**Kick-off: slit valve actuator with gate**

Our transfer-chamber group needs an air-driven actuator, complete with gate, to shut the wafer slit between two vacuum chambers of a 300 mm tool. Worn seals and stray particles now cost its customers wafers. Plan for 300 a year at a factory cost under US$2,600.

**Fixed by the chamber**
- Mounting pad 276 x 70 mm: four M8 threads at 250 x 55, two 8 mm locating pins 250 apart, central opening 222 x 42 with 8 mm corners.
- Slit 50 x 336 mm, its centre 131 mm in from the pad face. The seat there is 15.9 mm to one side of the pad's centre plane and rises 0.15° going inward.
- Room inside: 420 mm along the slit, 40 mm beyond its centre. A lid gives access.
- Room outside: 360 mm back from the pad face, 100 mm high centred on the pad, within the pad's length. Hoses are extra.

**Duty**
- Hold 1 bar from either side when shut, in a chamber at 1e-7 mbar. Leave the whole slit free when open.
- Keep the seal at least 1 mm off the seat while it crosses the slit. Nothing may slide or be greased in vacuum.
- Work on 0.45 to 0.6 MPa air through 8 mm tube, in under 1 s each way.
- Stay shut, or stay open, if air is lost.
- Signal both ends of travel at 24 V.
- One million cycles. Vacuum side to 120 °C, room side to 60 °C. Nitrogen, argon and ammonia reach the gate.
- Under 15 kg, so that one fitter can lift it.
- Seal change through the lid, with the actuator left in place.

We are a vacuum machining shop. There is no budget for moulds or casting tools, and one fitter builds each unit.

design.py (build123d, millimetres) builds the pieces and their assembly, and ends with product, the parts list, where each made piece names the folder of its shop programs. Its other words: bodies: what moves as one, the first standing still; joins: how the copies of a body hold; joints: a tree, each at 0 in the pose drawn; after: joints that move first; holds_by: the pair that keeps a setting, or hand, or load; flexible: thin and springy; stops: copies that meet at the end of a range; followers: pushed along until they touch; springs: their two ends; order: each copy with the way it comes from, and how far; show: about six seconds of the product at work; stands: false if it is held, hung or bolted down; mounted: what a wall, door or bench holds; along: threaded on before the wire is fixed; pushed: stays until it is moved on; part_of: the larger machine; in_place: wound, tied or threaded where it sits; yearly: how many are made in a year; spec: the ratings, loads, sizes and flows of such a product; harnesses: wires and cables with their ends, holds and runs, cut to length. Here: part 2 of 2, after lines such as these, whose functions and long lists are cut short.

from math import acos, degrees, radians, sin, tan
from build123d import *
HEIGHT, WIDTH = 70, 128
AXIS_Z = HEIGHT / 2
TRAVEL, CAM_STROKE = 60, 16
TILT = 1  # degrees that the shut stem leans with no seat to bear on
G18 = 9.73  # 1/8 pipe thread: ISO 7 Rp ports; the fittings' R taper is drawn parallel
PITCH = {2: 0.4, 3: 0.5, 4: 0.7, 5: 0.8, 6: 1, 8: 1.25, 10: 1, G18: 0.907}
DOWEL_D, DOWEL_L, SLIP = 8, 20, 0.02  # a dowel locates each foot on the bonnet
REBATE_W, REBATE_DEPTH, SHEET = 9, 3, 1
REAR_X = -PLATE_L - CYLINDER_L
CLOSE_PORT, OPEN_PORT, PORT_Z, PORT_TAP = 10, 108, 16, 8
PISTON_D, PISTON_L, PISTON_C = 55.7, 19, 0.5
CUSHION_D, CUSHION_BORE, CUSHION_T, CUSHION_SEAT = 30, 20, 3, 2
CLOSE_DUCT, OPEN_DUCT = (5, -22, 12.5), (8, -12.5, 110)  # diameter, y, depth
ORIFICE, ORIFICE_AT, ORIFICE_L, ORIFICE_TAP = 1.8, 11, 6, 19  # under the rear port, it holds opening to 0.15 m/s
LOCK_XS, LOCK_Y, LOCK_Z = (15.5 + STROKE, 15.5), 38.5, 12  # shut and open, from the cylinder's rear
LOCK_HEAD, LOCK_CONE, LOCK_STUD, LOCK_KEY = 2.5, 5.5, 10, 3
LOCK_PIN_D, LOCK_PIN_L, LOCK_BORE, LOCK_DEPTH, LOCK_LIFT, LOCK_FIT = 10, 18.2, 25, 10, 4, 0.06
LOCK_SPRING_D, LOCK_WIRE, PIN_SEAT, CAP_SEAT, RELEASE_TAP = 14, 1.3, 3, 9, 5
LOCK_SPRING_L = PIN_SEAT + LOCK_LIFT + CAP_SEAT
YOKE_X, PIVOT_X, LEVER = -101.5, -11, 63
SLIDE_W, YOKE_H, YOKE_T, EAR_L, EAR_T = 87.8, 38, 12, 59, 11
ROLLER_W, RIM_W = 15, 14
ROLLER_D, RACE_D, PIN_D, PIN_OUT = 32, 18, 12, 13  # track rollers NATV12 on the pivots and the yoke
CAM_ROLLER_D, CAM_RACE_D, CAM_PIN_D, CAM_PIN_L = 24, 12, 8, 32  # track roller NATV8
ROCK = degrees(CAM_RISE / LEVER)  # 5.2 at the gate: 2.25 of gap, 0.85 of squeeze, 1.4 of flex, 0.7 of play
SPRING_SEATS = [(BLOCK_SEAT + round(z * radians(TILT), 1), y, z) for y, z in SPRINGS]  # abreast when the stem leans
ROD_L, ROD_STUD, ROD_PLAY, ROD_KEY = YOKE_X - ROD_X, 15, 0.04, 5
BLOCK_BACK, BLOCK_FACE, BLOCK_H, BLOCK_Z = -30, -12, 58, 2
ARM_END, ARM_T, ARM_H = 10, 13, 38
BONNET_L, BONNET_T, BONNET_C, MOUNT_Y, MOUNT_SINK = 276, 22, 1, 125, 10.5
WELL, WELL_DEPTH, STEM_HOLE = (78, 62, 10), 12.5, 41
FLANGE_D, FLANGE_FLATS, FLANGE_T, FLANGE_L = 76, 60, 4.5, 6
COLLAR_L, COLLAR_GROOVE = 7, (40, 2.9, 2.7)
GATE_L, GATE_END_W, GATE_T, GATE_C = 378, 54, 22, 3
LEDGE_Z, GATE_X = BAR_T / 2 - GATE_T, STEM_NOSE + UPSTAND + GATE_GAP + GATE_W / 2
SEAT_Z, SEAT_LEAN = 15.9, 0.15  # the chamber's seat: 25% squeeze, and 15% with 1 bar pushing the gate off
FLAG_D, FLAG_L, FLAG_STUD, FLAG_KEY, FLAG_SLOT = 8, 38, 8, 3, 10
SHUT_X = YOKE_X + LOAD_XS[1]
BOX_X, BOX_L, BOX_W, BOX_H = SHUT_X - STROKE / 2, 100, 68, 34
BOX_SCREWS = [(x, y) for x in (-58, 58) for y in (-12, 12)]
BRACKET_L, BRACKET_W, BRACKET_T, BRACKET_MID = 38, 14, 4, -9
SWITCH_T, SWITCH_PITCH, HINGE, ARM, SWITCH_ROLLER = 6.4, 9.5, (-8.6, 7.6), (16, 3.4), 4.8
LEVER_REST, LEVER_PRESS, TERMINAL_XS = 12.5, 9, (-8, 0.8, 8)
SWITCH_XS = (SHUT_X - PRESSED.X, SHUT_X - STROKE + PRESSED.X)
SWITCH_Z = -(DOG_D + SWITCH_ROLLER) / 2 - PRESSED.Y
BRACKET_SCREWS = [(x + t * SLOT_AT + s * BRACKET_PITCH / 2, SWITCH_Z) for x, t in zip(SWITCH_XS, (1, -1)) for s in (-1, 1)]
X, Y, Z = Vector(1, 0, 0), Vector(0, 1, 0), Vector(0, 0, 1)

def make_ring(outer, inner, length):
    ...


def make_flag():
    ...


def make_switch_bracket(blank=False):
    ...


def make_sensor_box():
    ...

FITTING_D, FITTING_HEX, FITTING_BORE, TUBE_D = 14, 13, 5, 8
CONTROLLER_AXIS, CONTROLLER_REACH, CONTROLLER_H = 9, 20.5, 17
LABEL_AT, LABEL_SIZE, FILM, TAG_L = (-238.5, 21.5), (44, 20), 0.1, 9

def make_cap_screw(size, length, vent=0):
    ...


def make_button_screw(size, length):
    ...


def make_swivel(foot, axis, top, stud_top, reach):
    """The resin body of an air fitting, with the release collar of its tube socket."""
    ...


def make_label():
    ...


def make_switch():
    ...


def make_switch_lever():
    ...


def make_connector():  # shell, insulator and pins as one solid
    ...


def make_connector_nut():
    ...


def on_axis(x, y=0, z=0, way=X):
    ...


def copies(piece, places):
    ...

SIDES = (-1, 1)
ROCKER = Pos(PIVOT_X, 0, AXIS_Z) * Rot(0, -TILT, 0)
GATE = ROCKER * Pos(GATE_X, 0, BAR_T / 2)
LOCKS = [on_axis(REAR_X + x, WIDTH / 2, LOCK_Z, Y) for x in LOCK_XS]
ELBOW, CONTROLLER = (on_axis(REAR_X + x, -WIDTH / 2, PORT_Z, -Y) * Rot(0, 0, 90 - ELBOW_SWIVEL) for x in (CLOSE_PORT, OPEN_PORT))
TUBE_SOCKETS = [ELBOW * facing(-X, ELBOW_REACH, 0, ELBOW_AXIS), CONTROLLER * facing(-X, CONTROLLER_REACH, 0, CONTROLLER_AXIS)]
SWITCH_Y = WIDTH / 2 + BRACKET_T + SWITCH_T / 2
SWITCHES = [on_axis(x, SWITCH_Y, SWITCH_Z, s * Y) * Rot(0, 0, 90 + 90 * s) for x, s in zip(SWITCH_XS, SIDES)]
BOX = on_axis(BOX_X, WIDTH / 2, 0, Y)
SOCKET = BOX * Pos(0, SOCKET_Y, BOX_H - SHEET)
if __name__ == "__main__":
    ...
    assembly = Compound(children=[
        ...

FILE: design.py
        CONTROLLER * make_swivel(1, CONTROLLER_AXIS, CONTROLLER_H, CONTROLLER_H, CONTROLLER_REACH),  # Speed controller body-1
        *copies(make_ring(FITTING_D + 2 * FILM, FITTING_D, TAG_L), TUBE_SOCKETS),  # Port tag
        on_axis(LABEL_AT[0], -WIDTH / 2, LABEL_AT[1], -Y) * make_label(),  # Label-1
        on_axis(SHUT_X, SLIDE_W / 2 + PIN_OUT, 0, Y) * make_flag(),  # Flag-1
        *copies(make_switch_bracket(), [on_axis(x, WIDTH / 2, SWITCH_Z, Y) * Rot(0, 0, a) for x, a in zip(SWITCH_XS, (0, 180))]),  # Switch bracket
        *copies(make_cap_screw(3, 10), [on_axis(x, WIDTH / 2 + BRACKET_T, z, Y) for x, z in BRACKET_SCREWS]),  # Bracket screw
        *copies(make_switch(), SWITCHES),  # Switch
        *copies(make_switch_lever(), [p * Pos(*HINGE) * Rot(0, 0, LEVER_REST - a) for p, a in zip(SWITCHES, (LEVER_PRESS, 0))]),  # Switch lever
        *copies(make_cap_screw(2, 10), [on_axis(x + s * SWITCH_PITCH / 2, SWITCH_Y + SWITCH_T / 2, SWITCH_Z, Y) for x in SWITCH_XS for s in SIDES]),  # Switch screw
        BOX * make_sensor_box(),  # Sensor box-1
        *copies(make_button_screw(3, 5), [BOX * Pos(x, y, SHEET) for x, y in BOX_SCREWS]),  # Box screw
        SOCKET * make_connector(),  # Connector-1
        SOCKET * Pos(0, 0, SHEET) * make_connector_nut(),  # Connector nut-1
    ])


def made(name, material, finish, **more):
    return {name: {"folder": name.lower().replace(" ", "_"), "material": material, "finish": finish, **more}}


def thread(size, start, end, male=True):
    return {"male": male, "d": size, "pitch": PITCH.get(size, 1), "from": start, "to": end}


def dowel(d, length, fit="m6", standard="ISO 8734"):
    return {"bought": f"hardened dowel pin {d} {fit} x {length}, steel, {standard}", "material": "hardened steel, 60 HRC", "finish": "steel"}


def track_roller(bore, d):
    return {"bought": f"yoke track roller NATV{bore}, needle bearing {bore} x {d} x {ROLLER_W}, cylindrical rim", "material": "bearing steel 100Cr6", "finish": "steel"}


def each(name, last, first=1):
    return [f"{name}-{n}" for n in range(first, last + 1)]


def put(names, way=None, travel=40):
    step = {"put": [names] if isinstance(names, str) else names}
    return step if way is None else step | {"from": way, "travel": travel}


def sprung_in(name):  # a seal or split band is stretched or folded into its groove
    return {"put": [name], "in_place": "opened"}


def rollers_on(*numbers):
    return [put(names, -Y if n % 2 else Y) for n in numbers for names in ([f"Roller race-{n}", f"Roller-{n}"], f"Side shoe-{n}")]


def point(place, *offset):
    return (place * Pos(*offset)).position


def switch_end(n):
    common, contact = (point(SWITCHES[n], x, -8, 0) + 1.6 * Y for x in TERMINAL_XS[:2])
    return {"on": f"Switch-{n + 1}", "by": "solder", "at": (common + contact) / 2, "out": Y, "pins": {"COM": common, "NO": contact}}


ALONG, ACROSS = X.rotate(Axis.Y, -TILT), Z.rotate(Axis.Y, -TILT)
PUSH_IN = {"bought": "push-in elbow R1/8 taper thread, 8 mm tube, tall, swivelling, 10 bar"}
THROTTLE = {"bought": "push-in elbow speed controller R1/8 taper thread, 8 mm tube, meter-out, 10 bar"}
NIPPLE = {"material": "brass", "finish": "nickel", "threads": [thread(G18, (0, 0, 0), (0, 0, -6))]}
MICROSWITCH = {"bought": "roller-lever microswitch 20 x 10, gold contacts, 30 V 0.1 A, solder tabs"}
PANEL_SOCKET = {"bought": "round panel connector 12 mm with nut, 4 solder pins, 125 V 5 A", "material": "brass, nickel plated", "finish": "nickel"}
RESIN = {"material": "pbt", "finish": "black plastic"}
A2 = {"material": "stainless steel 304", "finish": "stainless steel"}
NBR, FKM = ({"material": f"rubber {grade}", "finish": "black rubber"} for grade in ("NBR", "FKM"))
ENDS = ((1, "shut"), (2, "open"))
UNLOCKED = {"shut lock": LOCK_LIFT, "open lock": LOCK_LIFT}
PROCESS_SIDE = ["Gate-1", "Gate seal-1"]  # process gas flows only while the valve is shut
VACUUM_SIDE = [*PROCESS_SIDE, *each("Gate screw", 4), "Cross bar-1", "Stem-1", "Bellows-1", "Bellows collar-1", "Bellows flange-1", "Bonnet-1",
               "Collar seal-1", "Flange seal-1", "Bonnet seal-1"]
SEAL_FORCE, GATE_LOAD = 2800, 3500  # N on the gate: shut; shut with 1 bar pushing it off its seat

product = {
    "name": "Roller-cam slit valve actuator",
    "yearly": 300,
    "part_of": "wafer transfer chamber",
    "stands": False,
    "mounted": ["Bonnet-1"],
    "pieces": {
        **made("Cylinder body", "aluminium 6061-T6", "#77705c anodised aluminium"),
        **made("Rear cover", "aluminium 6061-T6", "aluminium"),
        **made("End pad", "rubber PU", "#b9a468 plastic"),
        **made("Piston", "aluminium 6061-T6", "aluminium", threads=[thread(10, CUSHION_SEAT * Z, (PISTON_L - CUSHION_SEAT) * Z, False)]),
        **made("Cushion", "rubber PU", "#b9a468 plastic"),
        **made("Piston rod", "stainless steel 304", "chrome", threads=[thread(10, 0 * Z, -ROD_STUD * Z)]),
        **made("Yoke", "alloy steel 42CrMo4", "nickel", threads=[thread(6, (0, LOCK_Y, LOCK_Z), (LOCK_STUD + 2, LOCK_Y, LOCK_Z), False)]),
        **made("Lock bar", "stainless steel 17-4PH", "stainless steel", threads=[thread(6, 0 * Z, -LOCK_STUD * Z)]),
        **made("Lock pin", "stainless steel 17-4PH", "stainless steel"),
        **made("Lock spring", "spring steel", "steel"),
        **made("Lock cap", "aluminium 6061-T6", "aluminium"),
        **made("Side shoe", "acetal (POM)", "white plastic"),
        **made("Cam", "bearing steel 100Cr6", "blackened steel"),
        **made("Spring", "spring steel", "steel"),
        **made("Stem", "stainless steel 316LN", "polished stainless steel"),
        **made("Stem block", "stainless steel 17-4PH", "stainless steel"),
        **made("Bellows collar", "stainless steel 316L", "stainless steel"),
        **made("Bellows", "stainless steel 17-4PH", "stainless steel"),
        **made("Bellows flange", "stainless steel 316L", "stainless steel"),
        **made("Bonnet", "aluminium 6061-T6", "polished aluminium"),
        **made("Cross bar", "stainless steel 316L", "polished stainless steel"),
        **made("Gate", "aluminium 6061-T6", "polished aluminium"),
        **made("Side plate", "stainless steel 440C", "brushed stainless steel"),
        **made("Sensor plate", "stainless steel 440C", "brushed stainless steel"),
        **made("Stop bumper", "PEEK", "#b9a98c plastic"),
        **made("Cover", "stainless steel 304", "brushed stainless steel"),
        **made("Flag", "stainless steel 303", "stainless steel", threads=[thread(6, 0 * Z, -FLAG_STUD * Z)]),
        **made("Switch bracket", "aluminium 6061-T6", "aluminium"),
        **made("Sensor box", "stainless steel 304", "brushed stainless steel"),
        "Rear seal": {"bought": "ORING 61x2", **NBR},
        "Rod seal": {"bought": "ORING 15.8x2.4", **NBR},
        "Piston seal": {"bought": "ORING 49.7x3.5", **NBR},
        "Lock nose seal": {"bought": "ORING 7.5x1.5", **NBR},
        "Lock piston seal": {"bought": "ORING 22.5x1.5", **NBR},
        "Collar seal": {"bought": "ORING 36.5x2", **FKM},
        "Flange seal": {"bought": "ORING 45x2.5", **FKM},
        "Bonnet seal": {"bought": "O-ring AS568-260, cord 3.53, FKM", **FKM},
        "Gate seal": {"bought": "O-ring AS568-274, cord 3.53, FFKM", "material": "rubber FFKM", "finish": "black rubber"},
        "Wear band": {"bought": "split piston guide ring 56 x 53 x 5.8", "material": "PTFE", "finish": "brown plastic", "flexible": True},
        "Rod bush": {"bought": "wrapped composite bush 16 x 18 x 10", "material": "mild steel strip with sintered bronze and PTFE lining", "finish": "tin-plated steel"},
        "Roller race": track_roller(PIN_D, ROLLER_D),
        "Roller": track_roller(PIN_D, ROLLER_D),
        "Cam roller race": track_roller(CAM_PIN_D, CAM_ROLLER_D),
        "Cam roller": track_roller(CAM_PIN_D, CAM_ROLLER_D),
        "Pivot pin": dowel(PIN_D, ARM_T + PIN_OUT),
        "Load pin": {**dowel(PIN_D, EAR_T + PIN_OUT, standard="ISO 8735, tapped M6"), "threads": [thread(6, (0, 0, 0), (0, 0, -12), False)]},
        "Cam pin": dowel(CAM_PIN_D, CAM_PIN_L, "h6"),
        "Foot dowel": dowel(DOWEL_D, DOWEL_L),
        "Spring guide": {"bought": "ISO2338 10x55"},
        "Rod washer": {"bought": "large washer ISO7093 M6, 18 x 1.6", **A2},
        "Rod screw": {"bought": "ISO7380 M6x12"},
        "Clamp screw": {"bought": "ISO4762 M8x30"},  # class 12.9, at 40 N m
        "Cap screw": {"bought": "ISO4762 M4x20", **A2},
        "Orifice": {"bought": "threaded orifice insert M6 x 6, bore 1.8", "material": "brass", "finish": "brass", "threads": [thread(6, 0 * Z, -ORIFICE_L * Z)]},
        "Rear screw": {"bought": "ISO4762 M5x16", **A2},
        "Side screw": {"bought": "ISO4762 M6x25", **A2},
        "Cam screw": {"bought": "ISO4762 M6x16"},
        "Foot screw": {"bought": "ISO4762 M8x30", **A2},
        "Flange screw": {"bought": "ISO4762 M4x10", **A2},
        "Bracket screw": {"bought": "ISO4762 M3x10", **A2},
        "Switch screw": {"bought": "ISO4762 M2x10", **A2},
        "Cover screw": {"bought": "ISO7380 M3x6", **A2},
        "Box screw": {"bought": "ISO7380 M3x5", **A2},
        "Set screw": {"bought": "ISO4026 M4x5"},
        "Gate screw": {"bought": "vented socket cap screw M5 x 12", **A2, "threads": [thread(5, (0, 0, 0), (0, 0, -12))]},
        "Spring washer": {"bought": "spring lock washer M8, DIN 7980, square section, 8.1 x 12.7 x 2", **A2},
        "Elbow stud": PUSH_IN | NIPPLE,
        "Elbow body": PUSH_IN | RESIN,
        "Speed controller stud": THROTTLE | NIPPLE,
        "Speed controller body": THROTTLE | RESIN,
        "Label": {"bought": "self-adhesive label 44 x 20", "material": "PET", "finish": "#d8b800 plastic"},
        "Port tag": {"bought": "self-adhesive marker tape, 9 wide", "material": "PET", "finish": "white plastic"},
        "Switch": MICROSWITCH | RESIN,
        "Switch lever": MICROSWITCH | A2,
        "Connector": {**PANEL_SOCKET, "threads": [thread(12, (0, 0, 0), (0, 0, 9.5))]},
        "Connector nut": {**PANEL_SOCKET, "threads": [thread(12, (0, 0, 0), (0, 0, 2), False)]},
    },
    "bodies": {
        "frame": ["Bonnet-1"],
        "drive": ["Piston-1", "Piston seal-1", "Wear band-1", *each("Cushion", 2), "Piston rod-1", "Yoke-1", "Cam-1", *each("Cam screw", 2), *each("Spring guide", 2),
                  *each("Spring", 2), *each("Load pin", 4), *each("Roller race", 6, 3), *each("Roller", 6, 3), *each("Side shoe", 6, 3), "Flag-1",
                  "Rod washer-1", "Rod screw-1", "Lock bar-1"],
        "pivots": each("Roller", 2),
        "rocker": ["Stem-1", "Stem block-1", "Clamp screw-1", *each("Pivot pin", 2), *each("Roller race", 2), *each("Side shoe", 2), "Cam pin-1", "Set screw-1", "Cam roller race-1",
                   "Bellows collar-1", "Collar seal-1", "Cross bar-1", "Gate-1", "Gate seal-1", *each("Gate screw", 4)],
        "cam roller": ["Cam roller-1"],
        **{f"{end} pin": [f"Lock pin-{n}", f"Lock nose seal-{n}", f"Lock piston seal-{n}"] for n, end in ENDS},
        "shut lever": ["Switch lever-1"],
        "open lever": ["Switch lever-2"],
    },
    "joins": [
        ["Cross bar-1", "Stem-1", "weld"],  # by electron beam, right through to the spigot
        ["Bellows-1", "Bellows flange-1", "weld"],
        ["Stem block-1", "Stem-1", "clamp"],  # in a jig that holds the bar's ledge parallel to the pivots
        ["Piston-1", "Piston rod-1", "glue"], ["Rod screw-1", "Piston rod-1", "glue"], ["Flag-1", "Load pin-4", "glue"],  # locker on the threads that travel in air
        ["Lock bar-1", "Yoke-1", "glue"], ["Set screw-1", "Stem-1", "glue"], ["Orifice-1", "Cylinder body-1", "glue"],
        *[[screw, "Cam-1", "glue"] for screw in each("Cam screw", 2)],
        ["Rod bush-1", "Cylinder body-1", "press"],  # the bush is sold oversize and drawn as fitted
        *[[name, "Bonnet-1", "press"] for name in each("Stop bumper", 2) + each("Foot dowel", 2)],
        *[[shoe, race, "press"] for shoe, race in zip(each("Side shoe", 6), each("Roller race", 6))],
        *[[pin, "Yoke-1", "press"] for pin in each("Spring guide", 2) + each("Load pin", 4)],
        *[[pin, "Stem block-1", "press"] for pin in each("Pivot pin", 2)],
        *[[race, pin, "press"] for race, pin in zip(each("Roller race", 6), each("Pivot pin", 2) + each("Load pin", 4))],  # 0.007 to 0.026 tight on m6 pins; drawn to nominal size
        *[[cushion, "Piston-1", "glue"] for cushion in each("Cushion", 2)],
        ["End pad-1", "Rear cover-1", "glue"], ["Label-1", "Cylinder body-1", "glue"],
        ["Port tag-1", "Elbow body-1", "glue"], ["Port tag-2", "Speed controller body-1", "glue"],
    ],
    "joints": [  # travel and cam are one piston stroke: the springs let the cam move only once the pivots are on their stops
        {"name": "travel", "type": "slide", "on": "frame", "moves": "pivots", "at": ROCKER.position, "axis": X, "range": [-TRAVEL, 0], "after": {**UNLOCKED, "cam": -CAM_STROKE}, "holds_by": "load"},
        {"name": "cam", "type": "slide", "on": "pivots", "moves": "drive", "at": [SHUT_X, 0, AXIS_Z], "axis": X, "range": [-CAM_STROKE, 0], "after": UNLOCKED, "holds_by": ["Lock pin-1", "Lock bar-1"]},
        *[{"name": f"{end} lock", "type": "slide", "on": "frame", "moves": f"{end} pin", "at": place.position, "axis": Y, "range": [0, LOCK_LIFT], "holds_by": "load"}
          for (_, end), place in zip(ENDS, LOCKS)],
        {"name": "tilt", "type": "hinge", "on": "pivots", "moves": "rocker", "at": ROCKER.position, "axis": -Y, "range": [-ROCK - 0.2, 0.2]},  # with the groove's play
        {"name": "cam roller", "type": "hinge", "on": "rocker", "moves": "cam roller", "at": point(ROCKER, -LEVER, 0, 0), "axis": Y},
        *[{"name": f"{end} switch", "type": "hinge", "on": "frame", "moves": f"{end} lever", "at": point(place, *HINGE), "axis": -s * Y, "range": [-pressed, 10.5 - pressed]}
          for end, place, s, pressed in zip(("shut", "open"), SWITCHES, SIDES, (LEVER_PRESS, 0))],
    ],
    "stops": [
        {"joint": "cam", "at": 0, "between": ["Cushion-2", "Cylinder body-1"]},
        {"joint": "cam", "at": -CAM_STROKE, "between": ["Cam roller-1", "Cam-1"]},
        {"joint": "travel", "at": 0, "between": ["Roller-1", "Stop bumper-1"]},
        {"joint": "travel", "at": -TRAVEL, "between": ["Cushion-1", "Rear cover-1"]},
        *[{"joint": f"{end} lock", "at": at, "between": [f"Lock pin-{n}", stop]} for n, end in ENDS for at, stop in ((0, "Cylinder body-1"), (LOCK_LIFT, f"Lock cap-{n}"))],
    ],
    "followers": [
        {"joint": "tilt", "between": ["Cam roller-1", "Cam-1"], "pushed": True},
        {"joint": "shut switch", "between": ["Switch lever-1", "Flag-1"], "toward": -1},
        {"joint": "open switch", "between": ["Switch lever-2", "Flag-1"], "toward": -1},
    ],
    "springs": [
        *[{"copy": name, "from": ["drive", [YOKE_X + YOKE_T, y, AXIS_Z + z]], "to": ["rocker", point(ROCKER, x, y, z)]}
          for name, (x, y, z) in zip(each("Spring", 2), SPRING_SEATS)],
        *[{"copy": f"Lock spring-{n}", "from": [f"{end} pin", point(place, 0, 0, CAP_SEAT - LOCK_SPRING_L)], "to": ["frame", point(place, 0, 0, CAP_SEAT)]}
          for (n, end), place in zip(ENDS, LOCKS)],
        {"copy": "Bellows-1", "from": ["frame", [WELL_DEPTH - FLANGE_L, 0, AXIS_Z]], "to": ["rocker", point(ROCKER, BLOCK_FACE + COLLAR_L, 0, 0)]},
    ],
    "order": [
        {"group": "stem", "steps": [put("Stem-1"), put("Cross bar-1", ALONG)]},
        {"group": "bellows", "steps": [put("Bellows flange-1"), put("Bellows-1", -X), put("Bellows collar-1", -X), sprung_in("Collar seal-1")]},
        {"group": "piston", "steps": [
            put("Piston-1"), put("Piston rod-1", X), put("Cushion-1", -X), put("Cushion-2", X, 130), sprung_in("Piston seal-1"), sprung_in("Wear band-1")]},
        {"group": "cam", "steps": [put("Cam-1"), put(["Cam roller race-1", "Cam roller-1"], Y)]},
        {"group": "block", "steps": [put("Stem block-1"), put("Pivot pin-1", -Y), put("Pivot pin-2", Y), *rollers_on(1, 2)]},
        {"group": "yoke", "steps": [put("Yoke-1"), put(["Load pin-1", "Load pin-3"], -Y), put(["Load pin-2", "Load pin-4"], Y), *rollers_on(3, 4, 5, 6),
                                    put(each("Spring guide", 2), X, 60), put("Lock bar-1", -X)]},
        *[{"group": f"{end} pin", "steps": [put(f"Lock pin-{n}"), sprung_in(f"Lock nose seal-{n}"), sprung_in(f"Lock piston seal-{n}")]} for n, end in ENDS],
        {"group": "drive", "steps": [
            put("Cylinder body-1"), put("Orifice-1", -Y), put("Rod bush-1", -X, 120), sprung_in("Rod seal-1"), put("@piston", -X, 220),
            put("@yoke", X, 130), put("Rod washer-1", X, 60), put("Rod screw-1", X, 70),
            put("Rear seal-1", -X), put("Rear cover-1", -X), put(each("Rear screw", 4), -X), put("End pad-1", -X),
            put("@shut pin", Y), put("@open pin", Y), put(each("Lock spring", 2), Y), put(each("Lock cap", 2), Y), put(each("Cap screw", 4), Y),
            put(each("Spring", 2), X, 60)]},
        {"group": "box", "steps": [put("Sensor box-1"), put("Connector-1", -Y, 50), put("Connector nut-1", Y)]},
        put("Bonnet-1"), put(each("Stop bumper", 2), -X), put(each("Foot dowel", 2), -X),
        put("Bonnet seal-1", X), put("Flange seal-1", -X), put("@bellows", -X), put(each("Flange screw", 4), -X, 60),
        put("@stem", ALONG, 120), put("@block", -ALONG, 100), put("Clamp screw-1", Y, 70),
        put("@cam", -X, 60), put("Cam pin-1", -Y, 80), put("Set screw-1", -ALONG),
        put("Side plate-1", -X, 100), put("Sensor plate-1", -X, 100), put(each("Spring washer", 4), -X), put(each("Foot screw", 4), -X),
        put("@drive", -X, 150),  # pushed home along the tracks, against its springs
        *[put(screw) | {"path": [-25 * X, s * 40 * Z]} for screw, s in zip(each("Cam screw", 2), SIDES)],
        put(each("Side screw", 4), -Y), put(each("Side screw", 8, 5), Y),
        put("Flag-1", Y), put(each("Switch bracket", 2), Y), put(each("Bracket screw", 4), Y),
        put(["Switch-1", "Switch lever-1"], Y), put(["Switch-2", "Switch lever-2"], Y), put(each("Switch screw", 4), Y),
        put("@box", Y, 50), put(each("Box screw", 4), Y),
        put("Cover-1", -Z), put(each("Cover screw", 4), -Z), put("Cover-2", Z), put(each("Cover screw", 8, 5), Z),
        put(["Elbow stud-1", "Elbow body-1"], -Y), put(["Speed controller stud-1", "Speed controller body-1"], -Y),
        {"put": each("Port tag", 2), "in_place": "wound"}, put("Label-1", -Y),
        put("Gate-1", ACROSS), put(each("Gate screw", 4), -ACROSS), put("Gate seal-1", ACROSS),
    ],
    "harnesses": [{
        "name": "Position", "after": "Switch screw-1",
        "ends": {
            "socket": {"on": "Connector-1", "by": "solder", "at": point(SOCKET, 0, 0, -10), "out": -Y,
                       "pins": {str(n + 1): point(SOCKET * Rot(0, 0, 90 * n - 45), 2.7, 0, -10) for n in range(4)}},
            "shut": switch_end(0), "open": switch_end(1),
        },
        "holds": {"fork": {"at": point(SOCKET, 0, 0, -21), "along": -Y}},
        "runs": [["socket", 10, "fork"],  # the slack for lifting the box lies along its wall, clear of the flag
                 *[["fork", 75, point(BOX, s * 20, BOX_W / 2 - 6, BOX_H - 10), end] for s, end in zip(SIDES, ("open", "shut"))]],
        "wires": [["SHUT_COM", "socket.1", "shut.COM", "AWG26 PTFE red", 0.1], ["SHUT", "socket.2", "shut.NO", "AWG26 PTFE white", 0.1],
                  ["OPEN", "socket.3", "open.NO", "AWG26 PTFE green", 0.1], ["OPEN_COM", "socket.4", "open.COM", "AWG26 PTFE brown", 0.1]],
    }],
    "spec": {  # 120 C holds for the vacuum side; the drive and its switches bear 60 C
        "size": [None, GATE_L, None], "grams": 13000, "wafer": 300, "mbar": 1e-7, "range_c": [15, 120], "volts": 24,
        "vacuum": VACUUM_SIDE, "wetted": PROCESS_SIDE, "meets": ["N2", "Ar", "NH3"], "bake_c": 120,
        "mates": [*[["Cylinder body-1", "G1/8", port.position, -Y] for port in (ELBOW, CONTROLLER)],  # Rp1/8, of the same size and pitch
                  ["Bonnet-1", "chamber pad, four bolts at 250 x 55", [BONNET_T, 0, AXIS_Z], X],
                  ["Gate-1", "slit 300", [PIVOT_X + GATE_X, 0, AXIS_Z + SEAT_Z], Z.rotate(Axis.Y, -SEAT_LEAN)]],
        "work": [{"drive": "cam", "by": "fluid", "out": "tilt", "travel": ROCK, "newtons": SEAL_FORCE * GATE_X, "rated": 1230}],
        "loads": [{"on": "Gate-1", "newtons": GATE_LOAD, "way": -ACROSS, "at": GATE.position}, {"in": "Cylinder body-1", "bar": 6}],
        "flows": [{"of": "air", "bar": 5, "in": socket.position, "out": [REAR_X + port, duct[1], AXIS_Z + PORT_Z], "bore": bore}
                  for socket, port, duct, bore in zip(TUBE_SOCKETS, (CLOSE_PORT, OPEN_PORT), (CLOSE_DUCT, OPEN_DUCT), (ORIFICE, 3))],
    },
    "show": [
        {"move": UNLOCKED, "seconds": 0.2}, {"move": {"cam": -CAM_STROKE}, "seconds": 1}, {"move": {"travel": -TRAVEL}, "seconds": 1.6},
        {"move": {"open lock": 0}, "seconds": 0.2}, {"move": UNLOCKED, "seconds": 0.2},
        {"move": {"travel": 0}, "seconds": 1.6}, {"move": {"cam": 0}, "seconds": 1}, {"move": {"shut lock": 0}, "seconds": 0.2},
    ],
}
